We supply car-body plants with robots through system integrators. They need a floor-mounted six-axis robot arm for spot welding and for handling heavy pressings.

1. Carry 165 kg at the tool flange, with its centre of mass up to 250 mm beyond it. The wrist must bear 940 N m about its first two axes and 450 N m about the flange.
2. Reach 2,655 mm from the base's vertical axis to the wrist centre. Also reach 300 mm below the mounting face in front, and 800 mm behind that axis, over the top, without turning the base.
3. Turn through a full circle at the base.
4. Run at 110°/s in the base and both arm joints, then 150, 150 and 220°/s in the wrist.
5. Repeat within ±0.3 mm.
6. Weigh 1,350 kg at most. The fixed base may take 700 mm of width and 800 mm of depth.
7. Fit our floor plates: M20 threads at (±268, ±225) and (±225, ±268) mm about the vertical axis.
8. Take tools to ISO 9409-1-125-6-M10. Bring two air lines at 5 bar and at least 20 signals to the upper arm.
9. Run from our 200 V controller, at a mean draw of 2.5 kW.
10. Stand up to weld spatter and splashes, to IP54, in three-shift work behind a fence.
11. Hold the load and keep its position count when power fails. If control is lost, the base and arm joints must stop mechanically at full load and speed, as ISO 10218-1 asks of hard stops.
12. Let a fitter change any motor on the line without taking the arm apart.
13. We expect to sell 3,000 a year at a middle price. Cost matters, but a stopped line costs our customers more.

The designer's answer:

I number the joints J1 to J6 from the floor up. The reach fixes the links first. I put J2 312 mm forward of J1 and 670 up, make the lower arm 1,075 long, and set the wrist centre 1,280 ahead of J3 and 225 above it. With the lower arm leaning 76° forward, the reach is 312 + 1,075 sin 76° + √(1,280² + 225²) = 2,655 mm. With the forearm hanging straight down from there, the wrist is 370 below the mounting face.

To work behind itself, the arm has to fold its forearm over the top. A parallel link from the turret would keep J3's motor low, but it passes a dead centre within 180° of forearm swing. I want 312°, so J3 gets its own motor and reducer at the elbow. The lower arm stands beside the turret and the elbow, held from one side only, so the forearm can pass it.

**Holding up the shoulder**

J2 is the hard joint. Stretched out, the payload alone brings 165 × 9.81 × 2.8 m = 4.5 kN m, and I estimate that the links more than double it. A 30 N m servo motor through 192:1 at 85% gives 4.9 kN m. A counterweight that takes 5.6 kN m off it from 0.6 m behind J2 would weigh 950 kg, which breaks the mass limit. I choose springs.

Three nested compression springs lie in a can that rocks between two horns of the turret. Their rod pulls on a pin 222 mm behind J2. Their rates add up to 50 N/mm, so they pull 15 kN with the arm upright and about 25.4 kN at 76°, where the lever is 0.22 m. That is the 5.6 kN m. I estimate 4.4 kN m left for J2 with the payload 250 beyond the flange. The reducer is rated at 4,410 N m, so there is almost nothing to spare.

J3 has no such help. The payload brings 165 × 9.81 × 1.745 = 2.8 kN m, and with the links I estimate 4.1. The motor gives 30 × 185 × 0.85 = 4.7, but the reducer's mean rating is 4.0. An arm rarely stands stretched for long, but it costs reducer life in a cell that works that way. So J3 must get J2's present reducer, of 4,410 N m, and J2 the next size up. Both add weight and cost, and the turret, arm and elbow have to be redrawn round them, as J3's new one fills the ring where its stop lug runs. It has only 3% in hand over the full wrist moment's 4,000 × 1.07 = 4,280, and its 17 kg more bring J2's motor to about 4.8 of its 4.9 kN m, so both have to be checked with weighed parts.

J1's drive lifts no weight and only works against inertia. Its ratio is 35.6 × 105/23 = 162.5. At the amplifier's 75 A it gives 9.4 kN m, which brings an estimated 3,000 kg m² to full speed in about 0.6 s. Its motor stands off the axis, so that the cables can rise through the middle in a pipe of 78 bore.

All six reducers are bought cycloidal units whose own angular-contact bearings carry the joint; J5 has a ball bearing on its far side as well.

**A wrist without motors in it**

Motors for J5 and J6 in the wrist would be simple to gear. But each weighs 11.4 kg, so two of them put another 290 N m on J3, and their cables would have to twist with J4. I put all three wrist motors on the back of the elbow, and drive through three nested shafts in the forearm. The outer one turns J4. The middle one reaches J5 through a bevel pair. The inner one crosses J5 through bevel and spur gears to J6. The 225 rise at the elbow comes from this: J4's motor clears J3's by only 4 mm.

A 12 N m motor gives J4 12 × 142 × 0.85 = 1,450 N m, J5 1,420 and J6 1,010. The reducers are rated at 1,100, 1,225 and 600, against the 940, 940 and 450 asked. The price is more gears. I hone the spur flanks and lap the bevels in pairs; J6's four meshes should then leave 0.8 minutes of arc, or 0.06 mm at 250 mm from the axis.

Speed sets the ratios from the other side. J2's motor turns at 3,520 rpm of its 3,600. J6's turns at 3,630, and at 3,705 when J4 and J5 add their shares, of 3,800.

**Iron low down, aluminium further out**

At 3,000 a year, sand casting suits the large housings: cored hollows, ribs and bosses come in one piece, where a weldment would need fitting and stress relief. It asks for draft, 3 mm of stock on machined faces, and ways out for the cores. The base is grey iron. The turret, lower arm, balancer castings and the two main wrist housings are ductile iron, which yields before it cracks if a stop is hit. The elbow and forearm are A356-T6, because their weight hangs on J2 and J3. The forearm tube is 140 outside and 118 inside. Where it begins, the payload and wrist bend it with 2.9 kN m, or 22 MPa.

Gears are case-hardened 16MnCr5, turned and cut, with ground seats. Plates and brackets are laser-cut, which needs no tooling.

**Stopping a loaded arm**

At 110°/s (1.92 rad/s) the stretched arm and J2's rotor have an estimated 2,560 kg m², so ½ × 2,560 × 1.92² = 4.7 kJ. Weight adds 0.7 on the way. A rubber pad that fits there takes tens of joules. So at each end of J2's travel a lug meets a thin pad on a steel tube, 38 outside, 32 inside and 68 long, which folds. Its wall has 330 mm² and yields above 115 kN, so a slow push at the drive's peak torque leaves it whole.

J1 has to pass 180° either way, so its dog pushes a peg along a slot, and the hard stop comes at 186°. The slotted plate is clamped as a friction brake: 23 kN m over 15° takes up 6 kJ, and the arm brings an estimated ½ × 3,000 × 1.92² = 5.5. J3's lug meets polyurethane blocks, which take up an estimated 1 kJ, and the brake 0.7. But the payload has 165 × 1.76² = 510 kg m² about J3, and the links and rotor an estimated 540, which makes 1.9 kJ; weight adds about 4 kN m × 0.12 rad = 0.5 over 7°. So J3 needs steel stops that crush like J2's and take up all 2.4 kJ alone; their size has to be worked out, and they may cost some travel.

Four M20 anchors, one at each corner, are drawn up to 140 kN. Friction then holds 4 × 140 × 0.15 × 0.35 m = 29 kN m, more than J1's brake passes on.

**Cables, assembly and service**

The trunk enters at the rear of the base, rises through J1, and loops freely past J2 and J3. Along J1, 540 mm of it takes the twist: 185° over 0.54 m is 343° a metre, and the signal cables bear 360. Two 8 mm hoses and 22 signal lines end at the elbow. No cable passes the wrist. Four D cells keep the encoders' counts.

Assembly runs upward: base, J1 reducer, turret, lower arm, elbow, then the forearm with its shafts and the finished wrist. The harness goes into open clamps. The balancer is closed in a press and hung after that; two jacking screws line up its eye with the pin.

Every motor comes off from outside. The brakes are in the motors, so the arm must be propped first, and J6's motor needs the rear cable bar off. A forgotten prop could drop the arm on the fitter, and a dead motor can leave it in any pose. So J2 and J3 need locks that hold wherever they stand, strong enough for the loaded arm and for the balancer's pull on a bare one. A wrist joint without its motor lets the tool swing down. So the motors of J2 to J6 each carry a yellow sign, 40 × 60: at J2 and J3 the fitter must secure the arm first, and at the wrist take the tool off or prop it. Spare motors come with theirs.

**Against the brief**

- Payload: motors and brakes hold it as drawn, but J2's motor is to be checked with the heavier elbow. J3's reducer is about 2.5% over its mean rating when stretched, and J2's has nothing in hand: missed there.
- Wrist moments: met in the wrist itself, 1,100, 1,225 and 600 N m. With the full 940 N m on a stretched arm, J2's and J3's reducers go an estimated 4 and 7% over their mean ratings: missed there.
- Reach: met, 2,655 forward, 370 below, and 988 behind with the lower arm upright. The cable loops at J3's ends are to be tested.
- Full circle: met, 370°.
- Speeds: the motors turn fast enough, J2's at 3,520 of 3,600 rpm and J6's at 3,705 of 3,800. But lifting the stretched load at 110°/s takes 4.4 × 1.92 / 0.85 = 9.9 kW from J2's 5.5 kW motor, and J3's equal one must give 4.1 × 1.92 / 0.85 = 9.3. With 940 N m on the wrist, J4's and J5's 2.5 kW motors must give 2.9. So the short-time torque of all four at these speeds has to be checked on the maker's curves.
- Repeatability: to be tested.
- Mass: 1,210 kg by estimate, which leaves 140 for the larger reducers and the castings round them, J3's new stops and the locks; to be weighed. Base: met, 604 × 721 mm.
- Floor plates and tool flange: met. Air and signals: met, two lines and 22 signals.
- Mean draw of 2.5 kW, and IP54: to be tested.
- Weld spatter and three-shift work: not shown. The cables' sleeves need a trial under spatter, and the hours that reducers, gears and bearings last have to be worked out from the plants' cycles.
- Holding and counting without power: met; J2's brake holds 35 × 192 = 6.7 kN m against an estimated 4.6 at most, J3's 6.5 against 4.3, and the wrist's 1.7, 1.7 and 1.2 against 0.94, 0.94 and 0.45.
- Mechanical stops: missed at J3, whose blocks fall short even with the brake. The others are to be crash-tested; J1's brake and J2's rear tube have little margin, an estimated 6 kJ against 5.5 and 5.9 against 5.45 before the elbow grows heavier, so both have to be sized again for the new masses first.
- Motor change: met for access, but unsafe at J2 and J3 until they have their locks. The wrist's motors carry their warning.
- Price: not costed; the castings and bought units have to be priced before release.

The part I trust least is the outer balancer spring. I estimate that it cycles between 470 and 790 MPa, close to what peened bar endures, so it needs a life test.

You won't yet find the larger reducers, J3's new stops or the locks in the model that follows. I can't release the arm without the stops and locks, which keep people safe, nor for its full load without the reducers.

design.py (build123d, millimetres) builds the pieces and their assembly, and ends with product, the parts list, where each made piece names the folder of its shop programs. Its other words: bodies: what moves as one, the first standing still; joins: how the copies of a body hold; joints: a tree, each at 0 in the pose drawn; stops: copies that meet at the end of a range; loops: pins that close a linkage; couples: gears, screws, belts and cables; followers: pushed along until they touch; springs: their two ends; order: each copy with the way it comes from, and how far; show: about six seconds of the product at work; stands: false if it is held, hung or bolted down; mounted: what a wall, door or bench holds; pushed: stays until it is moved on; yearly: how many are made in a year; spec: the ratings, loads, sizes and flows of such a product; drives: what moves each axis; tools: tool points with their payload; harnesses: wires and cables with their ends, holds and runs, cut to length; tolerances: datums, sizes and fits that matter, by piece. Part 1 of 6:

FILE: design.py
"""Six-axis industrial robot arm: 165 kg payload, 2655 mm reach."""

import math
from collections import namedtuple
from functools import cache

from build123d import *


# ---------------------------------------------------------------- Axes
# Each link has x forward, y to the robot's left and z up when the lower arm is upright and the forearm level.
SHOULDER = (312, 670)  # J2, forward of J1 and above the mounting face
ARM_LENGTH = 1075
ELBOW_RISE = 225
FOREARM_LENGTH = 1280
FLANGE_REACH = 215
BASE_FRONT = -90  # J1's zero points to -y
POSE = {"J1": 61, "J2": -28.5, "J3": 28.5, "J4": -10, "J5": 50, "J6": 0}
TRAVEL = {"J1": (-185, 185), "J2": (-60, 76), "J3": (-228, 84), "J4": (-360, 360), "J5": (-125, 125), "J6": (-360, 360)}
# The controller also keeps J2 + J3 above -180, so that the forearm never folds back on to the turret or the balancer.

# ---------------------------------------------------------------- Shop sizes
STOCK = 3  # on the machined faces of castings
DRAFT = 2
PLAY = 0.02  # a side, off the spigots that centre a joint
FREE = 0.1  # a side, off the spigots of the cable pipe and the balancer's end plate
RUN = 0.04  # a side, in running fits
TIGHT = 0.006  # a side, on press seats
SLIDE = 0.008  # a side, on the seats along which a bearing's ring slides
JOURNAL_PLAY, JOURNAL_BAND = 0.013, [-0.016, 0.016]  # the same on a milled journal, and the band on its diameter
LEAD_IN = 0.8  # on the castings' bores and spigots
SHRINK = 0.015  # a side, off the bores of wheels that only their fit holds
PITCH = {4: 0.7, 5: 0.8, 6: 1, 8: 1.25, 10: 1.5, 12: 1.75, 16: 2, 20: 2.5}
CLEARANCE = {4: 4.5, 5: 5.5, 6: 6.6, 8: 9, 10: 11, 12: 13.5, 16: 17.5, 20: 24}
SPOT_FACE = {4: 8, 5: 10, 6: 11, 8: 15, 10: 18, 12: 20, 16: 26, 20: 40}
SCREW_HEAD = {4: (7, 3), 5: (8.5, 4), 6: (10, 5), 8: (13, 6), 10: (16, 8), 12: (18, 10), 16: (24, 14), 20: (30, 17)}  # ISO 4762: head, key
WASHERS = {6: (6.4, 11, 0.7), 10: (10.5, 20, 2), 16: (17, 45, 6), 20: (21, 37, 3)}  # bore, outside, thickness: DIN 6798, ISO 7089, DIN 6340, ISO 7089
MARK, MARK_LINE = (16, 10, 1), (0.15, 0.3)  # each axis has two marks, whose engraved lines meet at its zero
# Outlines are corners (u, v) or (u, v, radius); a negative radius is a chamfer. Turned profiles are (radius, level).
# Hulls are circles (u, v, radius) that a belt runs round anticlockwise; a negative radius is a hollow.

# ---------------------------------------------------------------- Base
BASE_TOP, BASE_ROOF, BASE_WALL = 205, 170, 15
FOOT, FOOT_TOP = (592, 606), 32
FRONT_BLOCK, SIDE_BLOCK, BLOCK_TOP = (328, 614), (604, 348), 158
BASE_DRUM = [(0, 20), (286, 20), (279, 150, 10), (254, 166, 12), (248, 200, 22), (222, 204), (172, 204), (170, BASE_TOP + STOCK), (0, BASE_TOP + STOCK)]
ROOF_RING = [(144, BASE_ROOF, 6), (138, BASE_ROOF - 8, 6), (112, BASE_ROOF - 8, 6), (106, BASE_ROOF, 6)]  # keeps the holes of J1's carrier screws blind, for they stand in grease
BASE_ROOM = [(0, -STOCK), (270, -STOCK), (264, 138, 12), (225, BASE_ROOF, 30), *ROOF_RING, (0, BASE_ROOF)]
ANCHOR = (268, 225)  # and mirrored about the diagonal
ANCHOR_DEPTH = 32  # of the anchor screws in the floor plate
DATUM_PAD = (56, 68)
BASE_MARK = (278, 202)  # radius, top of its lug
BASE_REAR, REAR_BLOCK = 309, (380, 178)  # the connector plate's face; width and top of the box behind it
BASE_WINDOW, BOX, BOX_Z, BOX_SHEET = (336, 126), (378, 166), 89, 4
PIPE_R, PIPE_BORE, PIPE_TOP = 45, 39, 450
# J1's grease goes in at the pinion, sinks through the reducer's three crank bores into a gallery in the base, and leaves by the outlet.
GALLERY_R, GALLERY, OUTLET_BEARING, OUTLET_FACE, OUTLET_Z = 100, (8, 4), 150, 257, 186
LUG_Y, BASE_CLAMP, EARTH_BAR_AT = 150, (-60, 62), (4, 134)  # the trunk's clamp and the earth bar face the window
BASE_LUG = [(-82, 20, 8), (-38, 20, 8), (-34, 116, 8), (64, 116, 8), (68, BASE_ROOF + 6), (-88, BASE_ROOF + 6)]
# Behind the robot the dog pushes a peg along a slot, so that J1 passes 180 degrees either way and is stopped at 186.
# The slotted plate is a friction brake: five screws, drawn up to 55 kN in an arc slot, let it slip round J1 at 23 kN m, which is 64 kN on the peg.
# So it stands fast against the drive's peak torque, and its 15 degrees take up 6 kJ; the loaded arm brings 5.5 kJ at full reach and speed.
# After such a crash the peg's sleeve and the screws are renewed, and the plate is set back to the middle.
STOP_ARC, STOP_SCREW_STEP, STOP_SLIP, STOP_THICK = 278, 10, 15, 20
STOP_PAD, STOP_PAD_Y = (268, 80), 262
PEG_Y, PEG_TRAVEL, PEG_R, PEG_COLLAR_R, PEG_WASHER = 348, 90, 20, 38, 12

# ---------------------------------------------------------------- Turret
DISC_Z, SHELF_Z, SHELF_TOP = 262, 351, 375
TURRET_DISC = [(0, DISC_Z - STOCK), (279, DISC_Z - STOCK), (279, 287, 5), (247, 289, 8), (227, 312, 40), (225, 356), (0, 356)]
SHELF = [(-175, -272, 8), (196, -272, 8), (198, -226, 20), (356, -72, 30), (356, 140, 60), (200, 300, 60), (170, 415, 20), (-238, 415, 15), (-238, -42, 15), (-175, -95, 30)]
SHELF_RIBS = {-118: 272, -58: 272, -37: 292, -27: 308, -17: 334, -6: 348, 6: 348, 17: 356, 28: 356, 39: 344, 50: 344, 61: 352, 76: 380, 91: 380, 106: 380, 121: 380, 165: 240}  # bearing: reach
SHELF_PADS, SHELF_PAD_FACE = {-141: (-15, 8), 156: (-24, 0, 24)}, 279  # middle: tapped holes
J1_MOTOR, J1_MOTOR_Z = (0, -160), 465
PEDESTAL = [(0, 370), (66, 370), (66, 376), (57, 377, 7), (56, 435, 10), (80, 449), (0, 449)]
J2_MOTOR_Y, J2_CASE_Y, RIM_Y, BOSS_Y = -10, 90, -50, 130
SHOULDER_BOSS = [(0, 6), (168, 6), (180, 30, 25), (211, 44, 28), (215, BOSS_Y, 4), (0, BOSS_Y)]
CHEEK = [(*SHOULDER, 161), (150, 520, 30), (136, 376, 16), (340, 376, 16)]
CHEEK_RECESS = [(*SHOULDER, 146), (205, 532, 40), (340, 528, 50)]
CHEEK_POCKETS = [[(146, 384, 10), (228, 384, 10), (228, 468, 10), (142, 490, 10)], [(246, 384, 10), (336, 384, 10), (366, 458, 10), (246, 464, 10)]]
COLUMN = [(160, 358, 9), (352, 358, 9), (514, 438, 9), (538, 466, 9), (468, 529, 9), (200, 540, 9), (160, 470, 40)]
COLUMN_POCKETS = [[(180, 380, 10), (262, 380, 10), (262, 448, 10), (180, 482, 10)], [(282, 380, 10), (356, 380, 10), (422, 413, 10), (388, 446, 10), (282, 444, 10)]]
PIVOT, BALANCER_Y, HORN_GAP, HORN_SPAN, HORN_THICK = (-305, 662), 195, 159, 217, 44
RIGHT_HORN = [(-222, 360, 9), (-128, 360, 9), (-122, 722, 45), (20, 746, 110), (150, 670, 9), (262, 836, 9), (112, 832, 90), (4, 792, 120), (-288, 786, 20), (-296, 716, 30), (-336, 662, 40), (-296, 575, 40), (-294, 436, 12), (-220, 424, 12)]
HORN_POCKET = [(96, 770, 10), (140, 728, 10), (206, 804, 10), (112, 800, 10)]
HORN_PAD, HORN_BORE = (-241, 757), 26
HORN_STEP, HORN_HOLES = [(-105, 690, 8), (84, 690, 8), (84, 850, 8), (-105, 850, 8)], [(-15, 773), (35, 773)]
DISC_BLOCKS, DISC_BLOCK_FACE = (-143, 90), 281  # bearings; the second carries the zero mark
LEFT_HORN = [(*PIVOT, 56), (-212, 374, 16), (40, 374, 16), (10, 450, 40)]
LEFT_POCKET = [(-225, 590, 14), (-175, 420, 14), (-10, 420, 14)]
# Just past either end of J2's travel a lug of the arm meets a buffer on a tube of normalised steel, which stands fast against the drive's peak torque.
# Under a runaway arm the tube folds like a bellows, and the lug follows it down. After such a crash the tube and all that it carries are renewed.
BUFFER, CRASH_HEAD_THICK = (24, 6), 6
CRASH_R, CRASH_BORE, CRASH_LENGTH, CRASH_FLOOR = 19, 16, 68, 4
CRASH_SPIGOT = (CRASH_BORE + 0.04, 4)  # radius, the middle of 32 u8, and length; the head is tapped in over the tube's screw
J2Stop = namedtuple("J2Stop", "lean radius y seat")  # the ray about J2 that the tube is square to, in degrees from upright; the seat lies so far ahead of it
FRONT_STOP, REAR_STOP = J2Stop(132, 258, 100, CRASH_LENGTH), J2Stop(-78, 229, 120, -19)
# These outlines run along a stop's ray and ahead of it. The wells leave room for the folds.
FRONT_WELL, FRONT_WELL_Y = [(218, -12), (288, -12), (286, FRONT_STOP.seat, 8), (210, FRONT_STOP.seat, 8)], 69
REAR_WELL, REAR_WELL_Y = [(200, REAR_STOP.seat, 8), (260, REAR_STOP.seat), (260, 90), (200, 90)], 79
REAR_ANVIL, REAR_ANVIL_Y = [(202, 48), (250, -4, 12), (237, -64, 60), (176, -116), (174, -98), (202, -24)], (60, 141)
ANVIL_RELIEF, ANVIL_RELIEF_AT = (40, 200), (124, 660)  # lets the cutter and the key down to J1's case screws
WELL_LID, WELL_LID_AT, WELL_LID_SHEET = (64, 54), (-6, 0), 2  # it lies flush in the front well, keeps spatter out and goes down with the head
DOG = [(191, -124, 8), (240, -147, 8), (286, -39, 30), (392, -18, 6), (392, 18, 6), (286, 39, 30), (240, 147, 8), (191, 124, 8), (249, 0, 225)]
DOG_THICK, DOG_ARC = 12, 252
DOG_DOWEL = (16, 32)  # two of these bear the blow, 58 kN each
DOG_DOWEL_SEAT = DOG_DOWEL[0] - 0.02  # the middle of 16 P7
LOOP_Y = 372  # the plane of both cable loops
TURRET_CLAMPS, TURRET_CLAMP_Z = {(30, 250): 90, (120, LOOP_Y): 0}, 380  # place: heading
MAST_CLAMP, BRACKET_SHEET = (0, 648), 6
MAST_TIE, TIE_SLOT = (93, 570), (8, 14)

# ---------------------------------------------------------------- Lower arm
ARM_NEAR, ARM_FAR, ARM_WALL, ARM_SEAT, ARM_FLOOR = 152, 334, 13, 157, 187
ARM_PARTING = (ARM_NEAR + ARM_FAR) / 2
ARM_HULL = [(0, 0, 179), (-697, 340, 900), (-310, 850, 500), (0, ARM_LENGTH, 162), (-406, 752, -350), (-286, 292, -220)]
ARM_ROOM = [(150, 130, 20), (-697, 340, 887), (-310, 850, 487), (148, 950, 20), (0, ARM_LENGTH, -150), (-45, 895, 20), (-406, 752, -363), (-286, 292, -233), (-50, 190, 20), (0, 0, -166)]
SPOKE, SPOKE_HUB = 22, 44
CRANK, EYE_R, EYE_WIDTH, CRANK_PIN_R = 222, 38, 40, 17.5
CLEVIS_Y = (173, 217, 250)
CABLE_X, ARM_WINDOWS, ARM_WINDOW, ARM_CLAMPS = 70, (410, 690), (66, 190), (255, 845)
ARM_PADS = [(78, 268), (66, 818)]
ARM_SCALLOP = (-112, 372, 98)
J2_LUGS = {  # the ray's lean: corners along it and ahead of it
    FRONT_STOP.lean - TRAVEL["J2"][1]: [(221, -18, 10), (278, -18, 10), (272, -90, 10), (212, -90, 10)],
    -10: [(219, 32, 8), (278, 32, 10), (272, 78, 10), (207, 78, 10)],
}
J2_LUG_Y, J2_MARK_X = 84, 10
LUG_BACKING, LUG_BACKING_AT = (340, 230), (55, 215)  # inside the arm, the hub's floor runs on under both of J2's stop lugs
ARM_LUG_HOLES, HEAD_PADS, HEAD_PAD_FACE = [(34, 866), (16, 836)], (75, 120), 170  # the pads' bearings about J3
CABLE_COVER, CABLE_COVER_AT, COVER_HAT, COVER_SHEET = (130, 260), (CABLE_X, 480), (76, 48), 2  # the hat's inside width and height
# A lug under the arm's head runs in a channel of the elbow, up to a polyurethane block on either flank of that casting's stop.
# Rated torque puts 14 MPa on a block. Shut in by the channel, it gives 21 and takes up 1 kJ at 120 kN, and the brake 0.7 kJ meanwhile, over 7 degrees.
# The loaded arm brings 2.4 kJ at full speed, so the blocks fall short, and J3 still needs steel stops that crush.
J3_STOP_R, J3_LUG, J3_LUG_Y = 185, (40, 38), 112
J3_BUFFER, J3_BUFFER_R, J3_BUFFER_GAP = (38, 40, 40), 183, 1.5  # radial, along J3, thick
J3_CHANNEL_R, J3_CHANNEL_Y, J3_STOP_Y = 214, 108, 148

# ---------------------------------------------------------------- Balancer, along its axis from the pivot
CAN_REAR, CAN_FRONT, CAN_R, CAN_BORE, CAN_BOSS = -200, 302, 135, 124, 154
CAN_FLANGE, END_PLATE_THICK, SPRING_FLOOR = 276, 43, 30
WELL_R, WELL_FLOOR, PILOT_END = 51, 3, -20  # the bush is sunk in the end plate, so that the springs reach forward round it
TRUNNION_R, ROD_R, ROD_THREAD = 20, 20, 30
EYE_LENGTH, ROD_LENGTH = 75, 473
# The springs pull 15 kN with the arm upright and 25.4 kN at 76 degrees, 48 short of solid.
# A full stroke changes their stress by 320 MPa at most, curvature included: from 470 to 790 in the outer one, where peened bar endures about 470 to 820.
# Each is wound hot from peeled bar against its neighbour, hardened to 48 HRC, ground flat at both ends, shot-peened, and pre-set by pressing it solid.
SPRINGS = {"outer": (22, 240, 8.7, 805), "middle": (17, 190, 11.5, 850), "inner": (14, 150, 14.5, 705)}  # wire, outside, active coils, free length
SPRING_PILOT, SEAT_DISH, SEAT_RIM = 59, 10, 11
NEEDLE_R, NEEDLE_SHOULDER = 23.5, 21  # outside of the eye's and the trunnions' needle bearings, and the bore that they are pressed up to
NEEDLE_SEAT = NEEDLE_R - 0.01  # the middle of 47 N6
CUP_WIDTH, CUP_DEPTH, EYE_BEARING_WIDTH = 20, 24.5, 30

# ---------------------------------------------------------------- Elbow and forearm
J3_MOTOR_Y, J3_CASE_Y = 15, 98
ELBOW_BOSS = [(0, J3_MOTOR_Y - STOCK), (128, J3_MOTOR_Y - STOCK, 6), (178, 52, 25), (181, BOSS_Y, 4), (0, BOSS_Y)]
GEAR_CASE_REAR, GEAR_CASE_FRONT, ELBOW_SIDE, ELBOW_TOP = 100, 245, -134, 372
MOTOR_PLATE = [(-131, 88, 14), (146, 88, 14), (146, 328, 14), (62, 328, 20), (16, 366, 20), (-131, 366, 14)]
ELBOW_BOX = [(132, -112, 14), (GEAR_CASE_FRONT - 2, -108, 14), (GEAR_CASE_FRONT - 2, 204, 14), (132, 204, 14)]
ELBOW_WEB = [(20, -177, 9), (70, -172, 30), (236, -108, 9), (236, 120, 9), (110, 150, 9), (20, 0, 9)]
ELBOW_GUSSET = {-104: ((104, 256), (188, -1), 10), -190: ((30, 40), (81, 82), 8)}  # level: size, middle, corner
GUSSET_ROOM = {-94: ((70, 196), (190, -8), 8), -132: ((24, 70), (160, 14), 8)}
SHAFT_RELIEF = (10, 117)  # radius and floor of the hollow behind the J6 shaft's end, between the motors' blind holes
TOOL_PLATE, TOOL_PLATE_AT, SIDE_PLATE, SIDE_PLATE_AT, PLATE_SHEET = (244, 134), (-2, -4), (80, 134), (185, -2), 3
TOOL_WINDOW, SIDE_WINDOW, LINE_ROOM_Y = (208, 98), (58, 96), 96
ELBOW_CLAMP = (160, 103, 332)
# The motors' harness is tied to two bars, one over the J6 motor and one behind the J4 and J3 motors.
UPPER_BAR = [(138, 70, 6), (138, 134, 6), (-100, 134, 6), (-100, 106, 6), (80, 106, 20), (110, 70, 6)]
REAR_BAR = [(-122, 278, 6), (-150, 278, 6), (-150, -60, 40), (-105, -140, 6), (-81, -126, 6), (-116, -64, 8), (-100, -48, 6), (-100, 48, 6), (-122, 70, 20)]
REAR_TIES = (168, 78, -12)
FOREARM_R, FOREARM_BORE, FOREARM_END, FOREARM_FLANGE, FOREARM_SPIGOT = 70, 59, 1000, 266, 75
FOREARM_GRIP = 13
FOREARM_PADS, FOREARM_PAD_TOP, FOREARM_PAD_HOLES = [385 + 190 * k for k in range(3)], 90, 45
# The outrigger crosses the lower arm's plane in the wedge that the arm doesn't reach, even with a buffer squeezed flat.
OUTRIGGER_X, OUTRIGGER_Y, OUTRIGGER_Z, OUTRIGGER_SHEET = 520, 78, (-11, 43), 8
LOOP_CLAMP, LOOP_HEADING = (280, 236), -130

# ---------------------------------------------------------------- Wrist, from the wrist centre
WRIST_REAR, WRIST_SEAT, WRIST_FLANGE, NECK_R = -233, -218, -192, 54
HUB_FACE, HUB_R, JOURNAL_R, JOURNAL_END = -65, 70, 35, 95
J5_CASE_Y, J5_RING_Y, J5_RING_R, J5_COVER_Y, J5_COVER_THICK, J5_COVER_R = -80, -58, 112, -122, 22, 95
J6_CASE_X, J6_CASE_R, J6_CIRCLE, CROSS_X = 138, 88, 51, 106
SIDE_CASE_Y, SIDE_FLOOR_Y, SIDE_COVER_Y = 89, 96, 117
SIDE_CASE = [(0, 0, 72), (80, -56, 24), (154, -56, 24), (154, 56, 24), (80, 56, 24)]
SIDE_BOSS_Y, SIDE_RING_Y = 72, 92.5
SUPPORT_Y = 80.5  # the shoulder against which a circlip holds J5's support bearing
# The gear case centres itself on J5's support bearing before its screws are tightened. The spigot only carries the O-ring:
# its play is more than the 0.14 by which the three castings' bores can be out together.
SIDE_SPIGOT, SIDE_FLOAT = 31, 0.2
FLANGE_THICK, FLANGE_R, FLANGE_PILOT, FLANGE_CIRCLE = 22, 80, 40, 62.5  # ISO 9409-1-125-6-M10: rim 160 h8, pilot 80 H7, pin hole 10 H7

# ---------------------------------------------------------------- Motors, reducers and gears
Motor = namedtuple("Motor", "frame flat flange pilot circle screw shaft reach length rotor")
MAIN_MOTOR = Motor(frame=180, flat=31, flange=20, pilot=57.15, circle=100, screw=12, shaft=17.5, reach=79, length=228, rotor=52)
WRIST_MOTOR = Motor(frame=130, flat=24, flange=16, pilot=55, circle=72.5, screw=8, shaft=12, reach=48, length=192, rotor=36)
# Levels run from the case's mounting face toward the output.
Reducer = namedtuple("Reducer", "ratio outside spigot rear flange nose carrier face sun")
REDUCERS = {
    "J1": Reducer(35.6, 220, 185, -38, 53, 53, 165, 57, 79),
    "J2": Reducer(192, 185, 160, -55, 35, 58, 140, ARM_SEAT - J2_CASE_Y, 30),
    "J3": Reducer(185, 162.5, 142, -48, 30, 50, 122, ARM_SEAT - J3_CASE_Y, 30),
    "J4": Reducer(71, 105, 85, -12, 45, 45, 78, FOREARM_LENGTH + WRIST_SEAT - FOREARM_END, 33),
    "J5": Reducer(94, 110, 88, -12, 42, 42, 70, 42, 20),
    "J6": Reducer(66, J6_CASE_R, 68, -3, 50, 50, 62, FLANGE_REACH - FLANGE_THICK - J6_CASE_X, 20),
}
Pair = namedtuple("Pair", "module pinion wheel bearing level width")  # bearing: where the pinion lies, seen from the wheel
SPURS = {
    "J1": Pair(2.5, 23, 105, -90, 304, 24),
    "J4": Pair(2, 30, 60, -132, 192, 20),
    "J5": Pair(2, 36, 54, 132, 153, 20),
    "J6": Pair(2, 32, 48, 24, 128, 20),
    "cross": Pair(2, 53, 53, 0, 98, 13),
}
# After hardening, the spur gears' flanks are power-honed to ISO 1328 grade 6, and the bevel gears are lapped in pairs.
BACKLASH, BEVEL_BACKLASH = 0.08, 0.05  # off each finished tooth; J6's four meshes leave 0.8 minutes of arc at the flange
SHIM = 0.5  # DIN 988 rings, chosen from 0.1 to 1 thick, set each bevel gear's depth of mesh
SHIMS = {"J5 pinion shim": (45, 55), "J5 gear shim": (50, 62), "J6 pinion shim": (25, 35), "Cross shim": (25, 35), "J6 gear shim": (20, 28)}
BEVEL_MODULE, LARGE_BEVEL, SMALL_BEVEL = 3, (24, 12), (15, 9)
BEARINGS = {"6202": (15, 35, 11), "6205": (25, 52, 15), "6905": (25, 42, 9), "6006": (30, 55, 13), "6209": (45, 85, 19), "6010": (50, 80, 16), "6814": (70, 90, 10), "6820": (100, 125, 13)}
CIRCLIPS = {15: (14.3, 1), 25: (23.9, 1.2), 35: (37, 1.5), 45: (42.5, 1.75), 50: (47, 2), 52: (55, 2), 55: (58, 2), 90: (93.5, 3)}  # DIN 471 and 472: groove, thickness
BORE_GROOVES = {35: 1.6, 55: 2.15, 90: 3.15}  # DIN 472: the groove's width
CORD, CORD_GROOVE, CORD_SEAT = 3, 4, 2.4  # O-rings, and the width and depth of their grooves
GASKET, GASKET_SEAT = 1.5, 1.2  # free and squeezed
FOAM, FOAM_SEAT = 3, 2  # closed-cell, under the thin plates that have only corner screws
KEY, KEY_LENGTH, KEY_DEPTH = 5, 18, 3  # DIN 6885
RELIEF = 6  # width of the groove in which a blind keyway ends
CLAMP_RISE, CLAMP_HOLES, CLAMP_WIDTH, CLAMP_LENGTH = 32, 52, 30, 71  # DIN 3015-1 clamps, group 5


# ================================================================ Sketches and features
Drilled = namedtuple("Drilled", "side at d depth kind thread pitch", defaults=("drill", 0, 0))  # side: the face it is drilled from
Seat = namedtuple("Seat", "side kind centre inner outer floor top")  # a bore, boss, groove, ring, chamfer, ramp or round face, cut from top to floor
Pad = namedtuple("Pad", "side centre size floor top corner", defaults=(10,))  # a milled flat
SKETCH_PLANES = {"X": Plane.YZ, "Y": Plane.XZ, "Z": Plane.XY}


def point(axis, level, u=0, v=0):
    return Vector({"X": (level, u, v), "Y": (u, level, v), "Z": (u, v, level)}[axis[-1]])


def way(side):
    return point(side, -1 if side[0] == "-" else 1) if isinstance(side, str) else side


def on(side, level=0, centre=(0, 0), turn=0):
    """The place whose z points to that side."""
    return Plane(point(side, level, *centre), x_dir=point(side, 0, 1, 0), z_dir=way(side)).location * Rot(0, 0, turn)


def polar(radius, angle, centre=(0, 0)):
    return centre[0] + radius * math.cos(math.radians(angle)), centre[1] + radius * math.sin(math.radians(angle))


def circle_of(radius, count, start=None, centre=(0, 0)):
    return [polar(radius, (180 / count if start is None else start) + 360 * k / count, centre) for k in range(count)]


def groups_of(radius, middles, count, step):
    return [polar(radius, middle + step * (k - (count - 1) / 2)) for middle in middles for k in range(count)]


def shifted(points, centre):
    return [(p[0] + centre[0], p[1] + centre[1], *p[2:]) for p in points]


def corners_of(size, centre=(0, 0), *radius):
    return [(centre[0] + a * size[0] / 2, centre[1] + b * size[1] / 2, *radius) for a, b in ((-1, -1), (1, -1), (1, 1), (-1, 1))]


def swung(corners, bearing):
    return [(*polar(v, bearing + 90, polar(u, bearing)), *radius) for u, v, *radius in corners]


def rounded(corners):
    """An outline's bends: where each begins, its middle if it is an arc, and where it ends."""
    bends = []
    for k, corner in enumerate(corners):
        here, size = Vector(corner[:2]), corner[2] if len(corner) > 2 else 0
        back, ahead = ((Vector(corners[j % len(corners)][:2]) - here).normalized() for j in (k - 1, k + 1))
        half = math.radians(back.get_angle(ahead)) / 2
        run = size / math.tan(half) if size > 0 else -size
        middle = here + (back + ahead).normalized() * (size / math.sin(half) - size) if size > 0 else None
        bends.append((here + back * run, middle, here + ahead * run))
    return bends


def oblong(size, centre=(0, 0), radius=0):
    return rounded(corners_of(size, centre, radius))


def hull(circles):
    """The bends of a belt round the circles."""
    normals = [math.degrees(math.atan2(b[1] - a[1], b[0] - a[0]) - math.acos((a[2] - b[2]) / math.dist(a[:2], b[:2]))) for a, b in zip(circles, circles[1:] + circles[:1])]
    bends = []
    for k, (u, v, radius) in enumerate(circles):
        sweep = (normals[k] - normals[k - 1]) % 360 - (360 if radius < 0 else 0)
        bends.append(tuple(Vector(polar(radius, normals[k - 1] + sweep * share, (u, v))) for share in (0, 0.5, 1)))
    return bends


def arc_slot(radius, width, middle, half):
    """A round-ended slot that runs so many degrees to either side of a bearing."""
    bends = []
    for side in (1, -1):
        end = middle + side * half
        bends.append(tuple(Vector(polar(radius + side * width / 2, middle + side * k * half)) for k in (-1, 0, 1)))
        bends.append(tuple(Vector(polar(side * width / 2, end + turn, polar(radius, end))) for turn in (0, 90, 180)))
    return bends


def sketch(bends, plane=Plane.XY):
    with BuildSketch(plane) as drawn:
        with BuildLine():
            for (start, middle, end), (following, _, _) in zip(bends, bends[1:] + bends[:1]):
                if middle is not None:
                    ThreePointArc(start, middle, end)
                elif (end - start).length > 1e-6:
                    Line(start, end)
                if (following - end).length > 1e-6:
                    Line(end, following)
        make_face()
    return drawn.sketch


def slab(axis, bends, start, end, edge=0, draft=0, mode=Mode.ADD):
    """An outline extruded along an axis. edge rounds the far rim, or (near, far) both."""
    plane, along = SKETCH_PLANES[axis], point(axis, math.copysign(1, end - start))
    with BuildPart() as body:
        extrude(sketch(bends, plane.offset(plane.z_dir.dot(point(axis, start)))), amount=abs(end - start), dir=along)
        if draft:
            walls = [face for face in body.faces() if abs(face.normal_at().dot(along)) < 0.5]
            add(body.solid().draft(walls, Plane(point(axis, start), z_dir=along), draft), mode=Mode.REPLACE)
        for rim, radius in zip((0, -1), edge if isinstance(edge, tuple) else (0, edge)):
            if radius:
                fillet(body.faces().sort_by(Axis((0, 0, 0), along))[rim].edges(), radius)
    add(body.part, mode=mode)


def tapered(sections, mode=Mode.ADD):
    loft([sketch(oblong(*section), Plane.XY.offset(level)) for level, section in sections.items()], ruled=True, mode=mode)


def turned(profile, axis="Z", centre=(0, 0), mode=Mode.ADD):
    origin, along, out = point(axis, 0, *centre), point(axis, 1), point(axis, 0, -1, 0)
    revolve(sketch(rounded(profile), Plane(origin, x_dir=out, z_dir=out.cross(along))), Axis(origin, along), mode=mode)


def barrel(radius, start, end, axis="Z", centre=(0, 0), bore=0, edge=0, mode=Mode.ADD):
    turned([(bore, start), (radius, start), (radius, end, edge), (bore, end)], axis, centre, mode)


def blend(part, radius):
    """Fillets the seam that the last feature made."""
    fillet(part.edges(Select.NEW), radius)


def drilled(side, level, points, d, depth, kind="drill"):
    return [Drilled(side, point(side, level, *p), d, depth, kind) for p in points]


def tapped(side, level, points, size, thread, depth=None, pitch=None):
    pitch = pitch or PITCH[size]
    return [Drilled(side, point(side, level, *p), size, depth or thread + 2.5 * pitch, "tap", thread, pitch) for p in points]


def cleared(side, level, points, size, grip, sunk=0, seat=None):
    """Clearance holes under heads that bear at level, spot-faced or counterbored from sunk above it."""
    above = level + (sunk if side[0] == "+" else -sunk)
    return drilled(side, above, points, seat or SPOT_FACE[size], sunk, "flat") * bool(sunk) + drilled(side, level, points, CLEARANCE[size], grip)


def lead_in(side, centre, radius, mouth, size=LEAD_IN):
    """The chamfer at a bore's mouth or, with a negative size, at a spigot's end."""
    return Seat(side, "chamfer", centre, radius, radius + size, mouth - (abs(size) if side[0] == "+" else -abs(size)), mouth)


def machine(cuts):
    """Takes seats, flats and holes out of the piece being built."""
    bits, threads = [], []
    for cut in cuts:
        if isinstance(cut, Seat) and cut.kind in ("chamfer", "ramp"):
            (near, low), (far, high) = ((cut.inner + k * (cut.outer - cut.inner), cut.floor + k * (cut.top - cut.floor)) for k in (-1, 2 if cut.kind == "chamfer" else 1))
            turned([(near, low), (far, high), (near, high)], cut.side[1], cut.centre, Mode.SUBTRACT)
        elif isinstance(cut, Seat):
            barrel(cut.outer, cut.floor, cut.top, cut.side[1], cut.centre, bore=cut.inner * (cut.kind in ("boss", "ring")), mode=Mode.SUBTRACT)
        elif isinstance(cut, Pad):
            slab(cut.side[1], oblong(cut.size, cut.centre, cut.corner), cut.floor, cut.top, mode=Mode.SUBTRACT)
        else:
            mouth = Plane(cut.at, z_dir=-way(cut.side))
            (threads if cut.kind == "flat" else bits).append(Solid.make_cylinder((cut.d - cut.pitch) / 2, cut.depth, mouth))
            threads += [Solid.make_cylinder(cut.d / 2, cut.thread, mouth)] if cut.thread else []
    for tools in (threads, bits):
        if tools:
            add(tools, mode=Mode.SUBTRACT)


def core_out(seats):
    """The cored hollows from which the bores among these seats are cut."""
    for seat in seats:
        if isinstance(seat, Seat) and seat.kind == "bore":
            lift = math.copysign(STOCK, seat.top - seat.floor)
            barrel(seat.outer - STOCK, seat.floor + lift, seat.top + lift, seat.side[1], seat.centre, mode=Mode.SUBTRACT)


# ================================================================ Screw patterns
ANCHORS = [(a * u, b * v) for u, v in (ANCHOR, ANCHOR[::-1]) for a in (-1, 1) for b in (-1, 1)]
CASE_SCREWS = {
    "J1": groups_of(204, [105], 8, 15) + groups_of(204, [-142, -39], 3, 14),
    "J2": circle_of(173, 24),
    "J3": circle_of(152.5, 16),
    "J4": circle_of(95, 16),
    "J5": circle_of(100, 16),
    "J6": groups_of(78, [44, 136, -44, -136], 3, 16),
}
CARRIER_SCREWS = {
    "J1": circle_of(125, 12),
    "J2": groups_of(108, [0, 120, -120], 6, 16),
    "J3": groups_of(92, [0, 120, -120], 4, 22),
    "J4": groups_of(67, [90, -90], 4, 19),
    "J5": groups_of(54, [0], 8, 39),
    "J6": circle_of(J6_CIRCLE, 12),
}
FLANGE_DOWEL, DOWEL = polar(J6_CIRCLE, 30), (8, 16)  # the register centres the flange, and the dowel only clocks it
PIPE_SCREWS = circle_of(58, 4)
CENTRE_GEAR_SCREWS = circle_of(68, 6)
DOG_SCREWS, DOG_DOWELS = [polar(DOG_ARC, angle) for angle in (-25, -9, 0, 9, 25)], groups_of(DOG_ARC, [0], 2, 34)
BOX_SCREWS = [(side * u, v) for side in (-1, 1) for u, row in ((179, (-74, 0, 74)), (60, (-74, 74))) for v in row]
EARTH_BAR_SCREWS = [(-46, 0), (46, 0)]
STOP_SCREWS = groups_of(STOP_ARC, [90], 5, STOP_SCREW_STEP)
MAST_SCREWS = [(143, 522), (151, 572)]
TRUNNION_SCREWS = circle_of(35, 4)
CRANK_PIN_SCREWS = circle_of(27, 4)
CAN_SCREWS = groups_of(154, [45, 135, -45, -135], 2, 14)
BUSH_SCREWS = circle_of(40, 4)
CAN_COVER_SCREWS = circle_of(52, 4)
FOREARM_SCREWS = circle_of(128, 12)
TOOL_PLATE_SCREWS = corners_of((TOOL_PLATE[0] - 20, TOOL_PLATE[1] - 20))
SIDE_PLATE_SCREWS = corners_of((SIDE_PLATE[0] - 18, SIDE_PLATE[1] - 18))
OUTRIGGER_SCREWS = [(OUTRIGGER_X + x, 20) for x in (42, 72)]
UPPER_BAR_SCREWS, REAR_BAR_SCREWS = [(126, 82), (126, 122)], [(-112, -35), (-112, 35)]
CABLE_COVER_SCREWS = corners_of((CABLE_COVER[0] - 20, CABLE_COVER[1] - 40))
J5_COVER_SCREWS = circle_of(85, 8, start=35)
SIDE_CASE_SCREWS = corners_of((32, 138), (CROSS_X, 0))
SIDE_COVER_SCREWS = [(x, z * side) for x, z in ((-56, 33), (10, 65), (62, 69), (164, 62)) for side in (-1, 1)]
TOOL_SCREWS = circle_of(FLANGE_CIRCLE, 6, start=0)
FOREARM_AXIS = (0, ELBOW_RISE)
ARM_HEAD = (0, ARM_LENGTH)


def motor_screws(motor, centre=(0, 0)):
    return circle_of(motor.circle, 4, centre=centre)


def clamp_screws(centre, heading):
    return [polar(CLAMP_HOLES / 2, heading + turn, centre) for turn in (-90, 90)]


def pinion_centre(joint, wheel=FOREARM_AXIS):
    pair = SPURS[joint]
    return polar(pair.module * (pair.pinion + pair.wheel) / 2, pair.bearing, wheel)


def about_j2(radius, lean, ahead=0, centre=(0, 0)):
    """A point on the ray that leans forward from upright, moved ahead square to it."""
    return polar(ahead, -lean, polar(radius, 90 - lean, centre))


def along_ray(lean, corners, centre=(0, 0)):
    return rounded([(*about_j2(r, lean, ahead, centre), *radius) for r, ahead, *radius in corners])


def crash_seat(stop, facing):
    return Plane(point("Y", stop.y, *about_j2(stop.radius, stop.lean, stop.seat, SHOULDER)), x_dir=point("Y", 0, *about_j2(1, stop.lean)), z_dir=point("Y", 0, *polar(facing, -stop.lean)))


def grease_port(side, level, at, depth, sunk=0):
    return drilled(side, level + (sunk if side[0] == "+" else -sunk), [at], 18, sunk, "flat") * bool(sunk) + tapped(side, level, [at], 10, 9, depth, pitch=1)


CRASH_SEATS = [crash_seat(FRONT_STOP, -1), crash_seat(REAR_STOP, 1)]
# Grease ports: side, level, place, length of the passage.
TURRET_PORTS = [("-Y", -272, (25, 363), 102), ("-Y", J2_MOTOR_Y + 2, polar(144, -102, SHOULDER), 40)]
ELBOW_PORTS = [("-Y", -112, (162, 292), 22), ("-Y", ELBOW_SIDE + 3, (168, 156), 42), ("-Y", 0, (0, -114), 49)]
ARM_PORTS = [("+Y", ARM_FLOOR + 2, hub, 28) for hub in ((0, 0), ARM_HEAD)]
FOREARM_PORTS = [(side, way(side).Y * (FOREARM_R + 2), (940, 0), 20) for side in ("-Y", "+Y")]
J1_VENT = ("+Z", SHELF_TOP, (-88, -138), 28)  # lets the air out at the first filling
J1_OUTLET = Plane(point("Z", OUTLET_Z, *polar(OUTLET_FACE, OUTLET_BEARING)), z_dir=point("Z", 0, *polar(1, OUTLET_BEARING)))


# ================================================================ Base
TOOLING_HOLE = 9  # the large castings are bolted to the mill's table through these
BASE_TOOLING = tapped("+Z", BASE_TOP - 1, circle_of(205, 4), 10, 9, depth=38, pitch=1)  # plugged afterwards
OUTLET_CUTS = [Drilled(J1_OUTLET.z_dir, J1_OUTLET.origin, 16, OUTLET_FACE - GALLERY_R + 10, "tap", 14, 1.5), *drilled("+Z", BASE_TOP, [polar(GALLERY_R, OUTLET_BEARING)], 12, BASE_TOP - OUTLET_Z)]
BASE_CUTS = [
    Pad("-Z", (0, 0), (620, 644), 0, -STOCK),
    Seat("+Z", "boss", (0, 0), 80 - PLAY, 190, BASE_TOP, BASE_TOP + 8),
    Seat("+Z", "face", (0, 0), 40, 90, BASE_TOP + 5, BASE_TOP + 8),
    Seat("+Z", "bore", (0, 0), PIPE_R - STOCK, PIPE_R, BASE_ROOF - 4, BASE_TOP + 5),
    Seat("+Z", "ring", (0, 0), GALLERY_R - GALLERY[0] / 2, GALLERY_R + GALLERY[0] / 2, BASE_TOP - GALLERY[1], BASE_TOP),
    lead_in("+Z", (0, 0), 80 - PLAY, BASE_TOP + 5, -LEAD_IN),
    lead_in("+Z", (0, 0), PIPE_R, BASE_TOP + 5),
    Pad("+Y", (0, BOX_Z - 2), (BOX[0] + 26, BOX[1] + 20), BASE_REAR, BASE_REAR + STOCK, 0),
    Pad("+Z", (0, STOP_PAD_Y), (STOP_PAD[0] + 22, STOP_PAD[1] + 28), BASE_TOP, BASE_TOP + STOCK, 25),
    *cleared("+Z", FOOT_TOP - 2, ANCHORS, 20, FOOT_TOP, sunk=3),
    *tapped("+Z", BASE_TOP, CARRIER_SCREWS["J1"], 16, 26),
    *tapped("+Z", BASE_TOP + 5, PIPE_SCREWS, 6, 12),
    *tapped("+Z", BASE_TOP, STOP_SCREWS, 16, 28),
    *tapped("+Y", BASE_REAR, shifted(BOX_SCREWS, (0, BOX_Z)), 6, 12),
    *tapped("+Y", LUG_Y, clamp_screws(BASE_CLAMP, 0) + shifted(EARTH_BAR_SCREWS, EARTH_BAR_AT), 6, 14),
]


@cache
def base_skin():
    with BuildPart() as part:
        slab("Z", oblong(FRONT_BLOCK, radius=18), -STOCK, BLOCK_TOP, 10, 1.2)
        slab("Z", oblong(SIDE_BLOCK, radius=22), -STOCK, BLOCK_TOP + 4, 14, 1.2)
        turned(BASE_DRUM)
        blend(part, 5)
        slab("Z", oblong(FOOT, radius=24), -STOCK, FOOT_TOP, 6, DRAFT)
        blend(part, 3)
        turned([(0, BASE_TOP), (84, BASE_TOP), (83, BASE_TOP + 8), (0, BASE_TOP + 8)])
        slab("Z", oblong((DATUM_PAD[0], 20), (0, 6 - FRONT_BLOCK[1] / 2), 4), -STOCK, DATUM_PAD[1], 1.5, 1.2)
        slab("Z", oblong((60, 84), (BASE_MARK[0] - 12, 0), 10), 140, BASE_MARK[1], 6, DRAFT)
        slab("Z", rounded(swung(corners_of((50, 40), (OUTLET_FACE - 24, 0), 6), OUTLET_BEARING)), 150, BASE_MARK[1], 3, DRAFT)
        slab("Z", oblong((REAR_BLOCK[0], 168), (0, BASE_REAR - 84), 12), -STOCK, REAR_BLOCK[1], 8, 1.2)
        slab("Z", oblong(STOP_PAD, (0, STOP_PAD_Y), 12), 170, BASE_TOP + STOCK, 2, DRAFT)
        slab("Z", oblong((REAR_BLOCK[0] + 2, 24), (0, BASE_REAR + STOCK - 12), 4), -STOCK, REAR_BLOCK[1] - 3)
    return part.part


@cache
def base_hollow():
    with BuildPart() as part:
        turned(BASE_ROOM)
        for size in ((FRONT_BLOCK[0] - 2 * BASE_WALL, FRONT_BLOCK[1] - 2 * BASE_WALL - 6), (SIDE_BLOCK[0] - 2 * BASE_WALL, SIDE_BLOCK[1] - 2 * BASE_WALL)):
            slab("Z", oblong(size, radius=22), -STOCK, BLOCK_TOP - BASE_WALL, 10, DRAFT)
        slab("Z", oblong((REAR_BLOCK[0] - 2 * BASE_WALL, 130), (0, 225), 10), -STOCK, REAR_BLOCK[1] - BASE_WALL, 6, 1.2)
        slab("Y", rounded(BASE_LUG), LUG_Y - 22, LUG_Y, mode=Mode.SUBTRACT)
        slab("Y", oblong(BASE_WINDOW, (0, BOX_Z), 20), 270, BASE_REAR + 10)
        barrel(PIPE_R - STOCK, BASE_ROOF - 10, BASE_TOP + 10)
    return part.part


def machined(casting, cuts):
    with BuildPart() as part:
        add(casting)
        machine(cuts)
    return part.part


def make_base():
    with BuildPart() as part:
        add(base_skin())
        add(base_hollow(), mode=Mode.SUBTRACT)
        machine(BASE_CUTS + BASE_TOOLING + OUTLET_CUTS)
    return part.part


# ================================================================ Turret
GEAR_ROOF = 334  # over the centre gear
J2_ROOM_Y = 55  # where the cored grease room ends, behind the blind holes of J2's case screws
TURRET_TOP = 886  # a riser's pad, on which it also stands to be milled
J2_MARK = (SHOULDER[0] + J2_MARK_X, J2_LUG_Y - 8)  # sunk flush in that pad
HORN_FACES = {"-Y": BALANCER_Y - HORN_SPAN, "+Y": BALANCER_Y + HORN_SPAN}
SHELF_TOOLING = drilled("+Z", SHELF_TOP, [(175, -236), (-160, -240), (-200, 320), (140, 305), (-200, 210), (-70, 320), (30, 330)], TOOLING_HOLE, 26)
CHEEK_TOOLING = [
    *drilled("-Y", 18, [(195, 402), (214, 446), (300, 402), (326, 428)], TOOLING_HOLE, 36),
    *drilled("-Y", HORN_FACES["-Y"] + 2, [(-160, 757)], TOOLING_HOLE, HORN_THICK + 1),
    *drilled("+Y", HORN_FACES["+Y"], [(-108, 484)], TOOLING_HOLE, HORN_THICK + 3),
]

TURRET_CUTS = [
    Seat("-Z", "face", (0, 0), 175, 295, DISC_Z, DISC_Z - STOCK),
    Seat("-Z", "bore", (0, 0), 174, REDUCERS["J1"].spigot, DISC_Z + 41, DISC_Z),
    Seat("-Z", "face", (0, 0), 55, 84, GEAR_ROOF, GEAR_ROOF - STOCK),
    Seat("-Z", "bore", (0, 0), 50, 62.5 + SLIDE, GEAR_ROOF + 13, GEAR_ROOF),
    Seat("-Z", "bore", (0, 0), 44, 57.5, GEAR_ROOF + 29, GEAR_ROOF + 13),
    Seat("-Z", "bore", (0, 0), 45, 48, SHELF_TOP + 4, GEAR_ROOF + 29),
    Pad("+Z", J1_MOTOR, (204, 204), J1_MOTOR_Z, J1_MOTOR_Z + STOCK, 31.5),
    Seat("+Z", "bore", J1_MOTOR, 34, MAIN_MOTOR.pilot, J1_MOTOR_Z - 7, J1_MOTOR_Z),
    *[Pad("+Z", p, (110, 64) if heading else (64, 110), TURRET_CLAMP_Z, TURRET_CLAMP_Z + STOCK, 31.5) for p, heading in TURRET_CLAMPS.items()],
    Seat("+Y", "bore", SHOULDER, 155, 188, J2_CASE_Y, BOSS_Y),
    Seat("+Y", "bore", SHOULDER, 157, REDUCERS["J2"].spigot, J2_ROOM_Y - 4, J2_CASE_Y),
    Seat("-Y", "face", SHOULDER, 50, 130, J2_MOTOR_Y, J2_MOTOR_Y - STOCK),
    Seat("-Y", "bore", SHOULDER, 38, MAIN_MOTOR.pilot, J2_MOTOR_Y + 7, J2_MOTOR_Y),
    *[Seat(side, "face", PIVOT, HORN_BORE - STOCK, 56, y, y + way(side).Y * STOCK) for side, y in HORN_FACES.items()],
    *[Seat(side, "bore", PIVOT, HORN_BORE - STOCK, HORN_BORE, y - way(side).Y * (HORN_SPAN - HORN_GAP + 4), y) for side, y in HORN_FACES.items()],
    lead_in("-Z", (0, 0), REDUCERS["J1"].spigot, DISC_Z),
    lead_in("-Z", (0, 0), 62.5 + SLIDE, GEAR_ROOF),
    lead_in("-Z", (0, 0), 57.5, GEAR_ROOF + 13),
    lead_in("+Z", J1_MOTOR, MAIN_MOTOR.pilot, J1_MOTOR_Z),
    lead_in("+Y", SHOULDER, REDUCERS["J2"].spigot, J2_CASE_Y, CORD / 2),
    lead_in("-Y", SHOULDER, MAIN_MOTOR.pilot, J2_MOTOR_Y),
    *[lead_in(side, PIVOT, HORN_BORE, y) for side, y in HORN_FACES.items()],
    *cleared("+Z", DISC_Z + 46, CASE_SCREWS["J1"], 16, 48, sunk=SHELF_TOP - DISC_Z - 45),
    *tapped("-Z", DISC_Z, DOG_SCREWS, 12, 21, depth=24),
    *drilled("-Z", DISC_Z, DOG_DOWELS, DOG_DOWEL_SEAT, DOG_DOWEL[1] - DOG_THICK + 2, "ream"),
    *tapped("+Z", J1_MOTOR_Z, motor_screws(MAIN_MOTOR, J1_MOTOR), 12, 26),
    *tapped("+Z", TURRET_CLAMP_Z, [p for clamp in TURRET_CLAMPS.items() for p in clamp_screws(*clamp)], 6, 14),
    *tapped("-Y", RIM_Y, MAST_SCREWS, 8, 16.5),
    *tapped("-Y", HORN_FACES["-Y"] + 2, [(-272, 538)], 8, 16),
    *tapped("-Y", HORN_FACES["-Y"] + 5, HORN_HOLES, 6, 12),
    *tapped("+Y", J2_CASE_Y, shifted(CASE_SCREWS["J2"], SHOULDER), 12, 23),
    *tapped("-Y", J2_MOTOR_Y, motor_screws(MAIN_MOTOR, SHOULDER), 12, 23),
    *[hole for side, y in HORN_FACES.items() for hole in tapped(side, y, shifted(TRUNNION_SCREWS, PIVOT), 8, 18)],
    *tapped("-Y", -SHELF_PAD_FACE, [(x + dx, 363) for x, row in SHELF_PADS.items() for dx in row], 12, 20),
    *tapped("-Y", HORN_FACES["-Y"] - 2, shifted([(-25, 0), (25, 0)], HORN_PAD), 12, 20),
    *[Drilled(at.z_dir, at.origin, 10, 23, "tap", 19, PITCH[10]) for at in CRASH_SEATS],
    *[hole for port in (*TURRET_PORTS, J1_VENT) for hole in grease_port(*port)],
]


def shelf_rib(reach):
    foot = min(reach, 274)
    with BuildPart() as rib:
        slab("Y", rounded([(222, 280), (foot, 280), (foot, 290), (reach, SHELF_Z + 2), (222, SHELF_Z + 2)]), -10, 10)
        fillet(rib.edges().filter_by(lambda e: e.center().X > 236 and 281 < e.center().Z < SHELF_Z and abs(e.center().Y) > 9), 4)
    return rib.part


@cache
def turret_casting():
    right, left = HORN_FACES["-Y"] + 2, HORN_FACES["+Y"] - 2
    with BuildPart() as part:
        slab("Y", hull(CHEEK), RIM_Y, 40, (6, 0))
        turned(SHOULDER_BOSS, "Y", SHOULDER)
        slab("Z", oblong((76, 70), (SHOULDER[0], J2_CASE_Y), 12), TURRET_TOP - 16, TURRET_TOP, 1.5)
        blend(part, 8)
        slab("Y", rounded(RIGHT_HORN), right, right + HORN_THICK, (7, 7))
        slab("Y", rounded([*COLUMN[:3], (*about_j2(300, FRONT_STOP.lean, 0, SHOULDER), 9), (*about_j2(190, FRONT_STOP.lean, 0, SHOULDER), 9), *COLUMN[5:]]), 34, BOSS_Y - 3, (7, 2))
        slab("Y", along_ray(REAR_STOP.lean, REAR_ANVIL, SHOULDER), *REAR_ANVIL_Y)
        slab("Z", rounded(SHELF), SHELF_Z, SHELF_TOP, (4, 4))
        turned(TURRET_DISC)
        blend(part, 8)
        add([shelf_rib(reach).rotate(Axis.Z, bearing) for bearing, reach in SHELF_RIBS.items()])
        blend(part, 5)
        slab("Y", hull(LEFT_HORN), left, left - HORN_THICK, (7, 7))
        blend(part, 8)
        turned(PEDESTAL, "Z", J1_MOTOR)
        slab("Z", oblong((184, 184), J1_MOTOR, 16), J1_MOTOR_Z + STOCK, J1_MOTOR_Z - 22, 4)
        blend(part, 8)
        for centre, heading in TURRET_CLAMPS.items():
            slab("Z", oblong((80, 40) if heading else (40, 80), centre, 8), SHELF_TOP - 6, TURRET_CLAMP_Z + STOCK)
            blend(part, 4)
        for x, row in SHELF_PADS.items():
            slab("Y", oblong((row[-1] - row[0] + 30, 28), (x + (row[0] + row[-1]) / 2, 363), 4), -245, -SHELF_PAD_FACE)
        slab("Y", oblong((84, 46), HORN_PAD, 8), right + 9, right - 4, 2)
        barrel(13, -285, -324, "X", (right + HORN_THICK / 2, 572), edge=3)
        for bearing in DISC_BLOCKS:
            slab("Z", rounded(swung(corners_of((40, 36), (DISC_BLOCK_FACE - 20, 0), 4), bearing)), DISC_Z - STOCK, 301, 3)
        for side, y in HORN_FACES.items():
            barrel(50, y + way(side).Y * STOCK, BALANCER_Y + way(side).Y * HORN_GAP, "Y", PIVOT, edge=5)
        slab("Z", oblong((24, 14), J2_MARK, 2), TURRET_TOP - MARK_FLAT, TURRET_TOP + 1, mode=Mode.SUBTRACT)
        slab("Y", hull(CHEEK_RECESS), RIM_Y - 1, J2_MOTOR_Y + 2, 6, 4, Mode.SUBTRACT)
        barrel(128, J2_MOTOR_Y + 4, J2_MOTOR_Y - STOCK, "Y", SHOULDER)
        for pocket in CHEEK_POCKETS:
            slab("Y", rounded(pocket), RIM_Y - 1, 18, 5, DRAFT, Mode.SUBTRACT)
        for pocket in COLUMN_POCKETS:
            slab("Y", rounded(pocket), BOSS_Y, 52, 5, DRAFT, Mode.SUBTRACT)
        for stop, well, floor in ((FRONT_STOP, FRONT_WELL, FRONT_WELL_Y), (REAR_STOP, REAR_WELL, REAR_WELL_Y)):
            slab("Y", along_ray(stop.lean, well, SHOULDER), ARM_NEAR, floor, 5, mode=Mode.SUBTRACT)
        slab("Y", oblong(ANVIL_RELIEF, ANVIL_RELIEF_AT), BOSS_Y, ARM_NEAR, mode=Mode.SUBTRACT)
        slab("Y", rounded(HORN_POCKET), right - 1, right + 16, 5, 5, Mode.SUBTRACT)
        slab("Y", rounded(HORN_STEP), right - 1, right + 3, 2, 5, Mode.SUBTRACT)
        slab("Y", hull(LEFT_POCKET), left + 1, left - 20, 6, 5, Mode.SUBTRACT)
        turned([(0, DISC_Z), (179, DISC_Z), (177, SHELF_Z, 12), (87, SHELF_Z, 5), (80, GEAR_ROOF - STOCK), (0, GEAR_ROOF - STOCK)], mode=Mode.SUBTRACT)
        barrel(36, DISC_Z + 39, J1_MOTOR_Z, "Z", J1_MOTOR, mode=Mode.SUBTRACT)
        turned([(0, RIM_Y), (40, RIM_Y), (40, 24), (158, 24, 10), (183, 47, 5), (183, J2_ROOM_Y, 3), (0, J2_ROOM_Y)], "Y", SHOULDER, Mode.SUBTRACT)
        core_out(TURRET_CUTS)
    return part.part


def make_turret():
    return machined(turret_casting(), TURRET_CUTS + SHELF_TOOLING + CHEEK_TOOLING)


# ================================================================ Lower arm
ARM_HUBS = {"J2": (0, 0), "J3": ARM_HEAD}
CRANK_AT = (-CRANK, 0)
ARM_CLAMP_Y = LOOP_Y - CLAMP_RISE
J3_LUG_AT, LUG_DRAFT = (0, ARM_LENGTH - J3_STOP_R), 1.2


def lug_flank(side, y):
    """A place on one of the drafted flanks of J3's lug."""
    slope = math.tan(math.radians(LUG_DRAFT))
    reach = J3_LUG[side[1] == "Z"] / 2 - (ARM_NEAR + 2 - y) * slope
    return Plane(point("Y", y, *J3_LUG_AT) + way(side) * reach, x_dir=way(side).cross(way("+Y")), z_dir=way(side) + way("-Y") * slope)


ARM_CUTS = [
    *[Seat("-Y", "recess", hub, 36, REDUCERS[joint].carrier, ARM_SEAT, ARM_NEAR - 1) for joint, hub in ARM_HUBS.items()],
    *[lead_in("-Y", hub, REDUCERS[joint].carrier, ARM_NEAR) for joint, hub in ARM_HUBS.items()],
    Seat("+Y", "face", CRANK_AT, CRANK_PIN_R, 40, CLEVIS_Y[2], CLEVIS_Y[2] + STOCK),
    *[Pad("+Y", (CABLE_X, z), (120, 76), ARM_CLAMP_Y, ARM_CLAMP_Y + STOCK, 25) for z in ARM_CLAMPS],
    *drilled("+Y", CLEVIS_Y[2] + STOCK, [CRANK_AT], 2 * CRANK_PIN_R, CLEVIS_Y[2] - ARM_NEAR + 15, "ream"),
    *[hole for joint, hub in ARM_HUBS.items() for hole in cleared("+Y", ARM_FLOOR, shifted(CARRIER_SCREWS[joint], hub), 16, 32, sunk=8)],
    *[hole for port in ARM_PORTS for hole in grease_port(*port)],
    *tapped("+Y", CLEVIS_Y[2], shifted(CRANK_PIN_SCREWS, CRANK_AT), 6, 14),
    *[hole for z in ARM_CLAMPS for hole in tapped("+Y", ARM_CLAMP_Y, clamp_screws((CABLE_X, z), 90), 6, 14)],
    *[hole for pad in ARM_PADS for hole in tapped("-Y", ARM_NEAR - 3, corners_of((48, 44), pad), 12, 14)],
    *tapped("-Y", ARM_NEAR, ARM_LUG_HOLES, 8, 12),
    *tapped("+Y", ARM_FAR, shifted(CABLE_COVER_SCREWS, CABLE_COVER_AT), 6, ARM_WALL + 2),
]


def hub_pocket(radius, middle, hub):
    """One of the three pockets between a hub's spokes."""
    corner, inner = 12, SPOKE_HUB
    half = lambda r: 60 - math.degrees(math.asin((SPOKE / 2 + corner) / r))
    near, far = inner + corner + 0.5, radius - corner + 0.05
    return hull([(*polar(near, middle - half(near), hub), corner), (*polar(far, middle - half(far), hub), corner), (*hub, radius),
                 (*polar(far, middle + half(far), hub), corner), (*polar(near, middle + half(near), hub), corner), (*hub, -inner)])


@cache
def arm_skin():
    with BuildPart() as part:
        for face in (ARM_NEAR, ARM_FAR):
            slab("Y", hull(ARM_HULL), ARM_PARTING, face, 18, 3)
        clevis = hull([(*CRANK_AT, 42), (-120, 0, 50)])
        slab("Y", clevis, ARM_PARTING, ARM_NEAR + 1, 4, 1.2)
        slab("Y", clevis, ARM_PARTING, CLEVIS_Y[2] - 1, 0, 3)
        turned([(0, ARM_PARTING), (38, ARM_PARTING), (37, CLEVIS_Y[2] + STOCK), (0, CLEVIS_Y[2] + STOCK)], "Y", CRANK_AT)
        # The two lugs meet the turret's buffers just past the ends of J2's travel.
        for lean, lug in J2_LUGS.items():
            slab("Y", along_ray(lean, lug), ARM_NEAR + 22, J2_LUG_Y, (5, 5), LUG_DRAFT)
            blend(part, 8)
        for pad in ARM_PADS:
            slab("Y", oblong((80, 76), pad, 12), ARM_NEAR + 2, ARM_NEAR - 3, 2, 10)
            blend(part, 5)
        for bearing in HEAD_PADS:
            for face in (ARM_PARTING - 20, ARM_FAR - 24):
                slab("Y", rounded(shifted(swung(corners_of((18, 30), (HEAD_PAD_FACE - 9, 0), 5), bearing), ARM_HEAD)), ARM_PARTING, face, 2, LUG_DRAFT)
        slab("Y", oblong(J3_LUG, J3_LUG_AT, 4), ARM_NEAR + 2, J3_LUG_Y, 1.5, LUG_DRAFT)
        blend(part, 3)
        turned([(0, ARM_NEAR - 1), (ARM_SCALLOP[2], ARM_NEAR - 1), (ARM_SCALLOP[2] - 2, ARM_NEAR + 3, 2), (0, ARM_NEAR + 3)], "Y", ARM_SCALLOP[:2], Mode.SUBTRACT)
        for z in ARM_CLAMPS:
            slab("Y", oblong((84, 40), (CABLE_X, z), 10), ARM_FAR - 2, ARM_CLAMP_Y + STOCK, 0, 5)
            blend(part, 5)
        for joint, hub in ARM_HUBS.items():
            for middle in (0, 120, -120):
                slab("Y", hub_pocket(REDUCERS[joint].carrier + 10, middle, hub), ARM_FAR + 1, ARM_FLOOR + 2, 5, DRAFT, Mode.SUBTRACT)
            turned([(0, ARM_FAR + 1), (27, ARM_FAR + 1), (23, ARM_FLOOR + 2, 8), (0, ARM_FLOOR + 2)], "Y", hub, Mode.SUBTRACT)
            turned([(0, ARM_NEAR - 1), (44, ARM_NEAR - 1), (40, ARM_SEAT + 7, 4), (0, ARM_SEAT + 7)], "Y", hub, Mode.SUBTRACT)
    return part.part


@cache
def arm_hollow():
    with BuildPart() as part:
        slab("Y", hull(ARM_ROOM), ARM_PARTING, ARM_NEAR + ARM_WALL, 10, 3)
        slab("Y", hull(ARM_ROOM), ARM_PARTING, ARM_FAR - ARM_WALL, 10, 3)
        slab("Y", oblong(LUG_BACKING, LUG_BACKING_AT, 16), ARM_NEAR, ARM_FLOOR + 2, 4, 10, Mode.SUBTRACT)
        slab("Y", oblong((84, 80), ARM_PADS[1], 16), ARM_NEAR, ARM_NEAR + 22, 4, 10, Mode.SUBTRACT)
        slab("Y", oblong((120, 130), J3_LUG_AT, 16), ARM_NEAR, ARM_NEAR + 32, 4, 10, Mode.SUBTRACT)
        for z in ARM_WINDOWS:
            slab("Y", oblong(ARM_WINDOW, (CABLE_X, z), 30), ARM_FAR - 20, ARM_FAR + 50, 0, DRAFT)
    return part.part
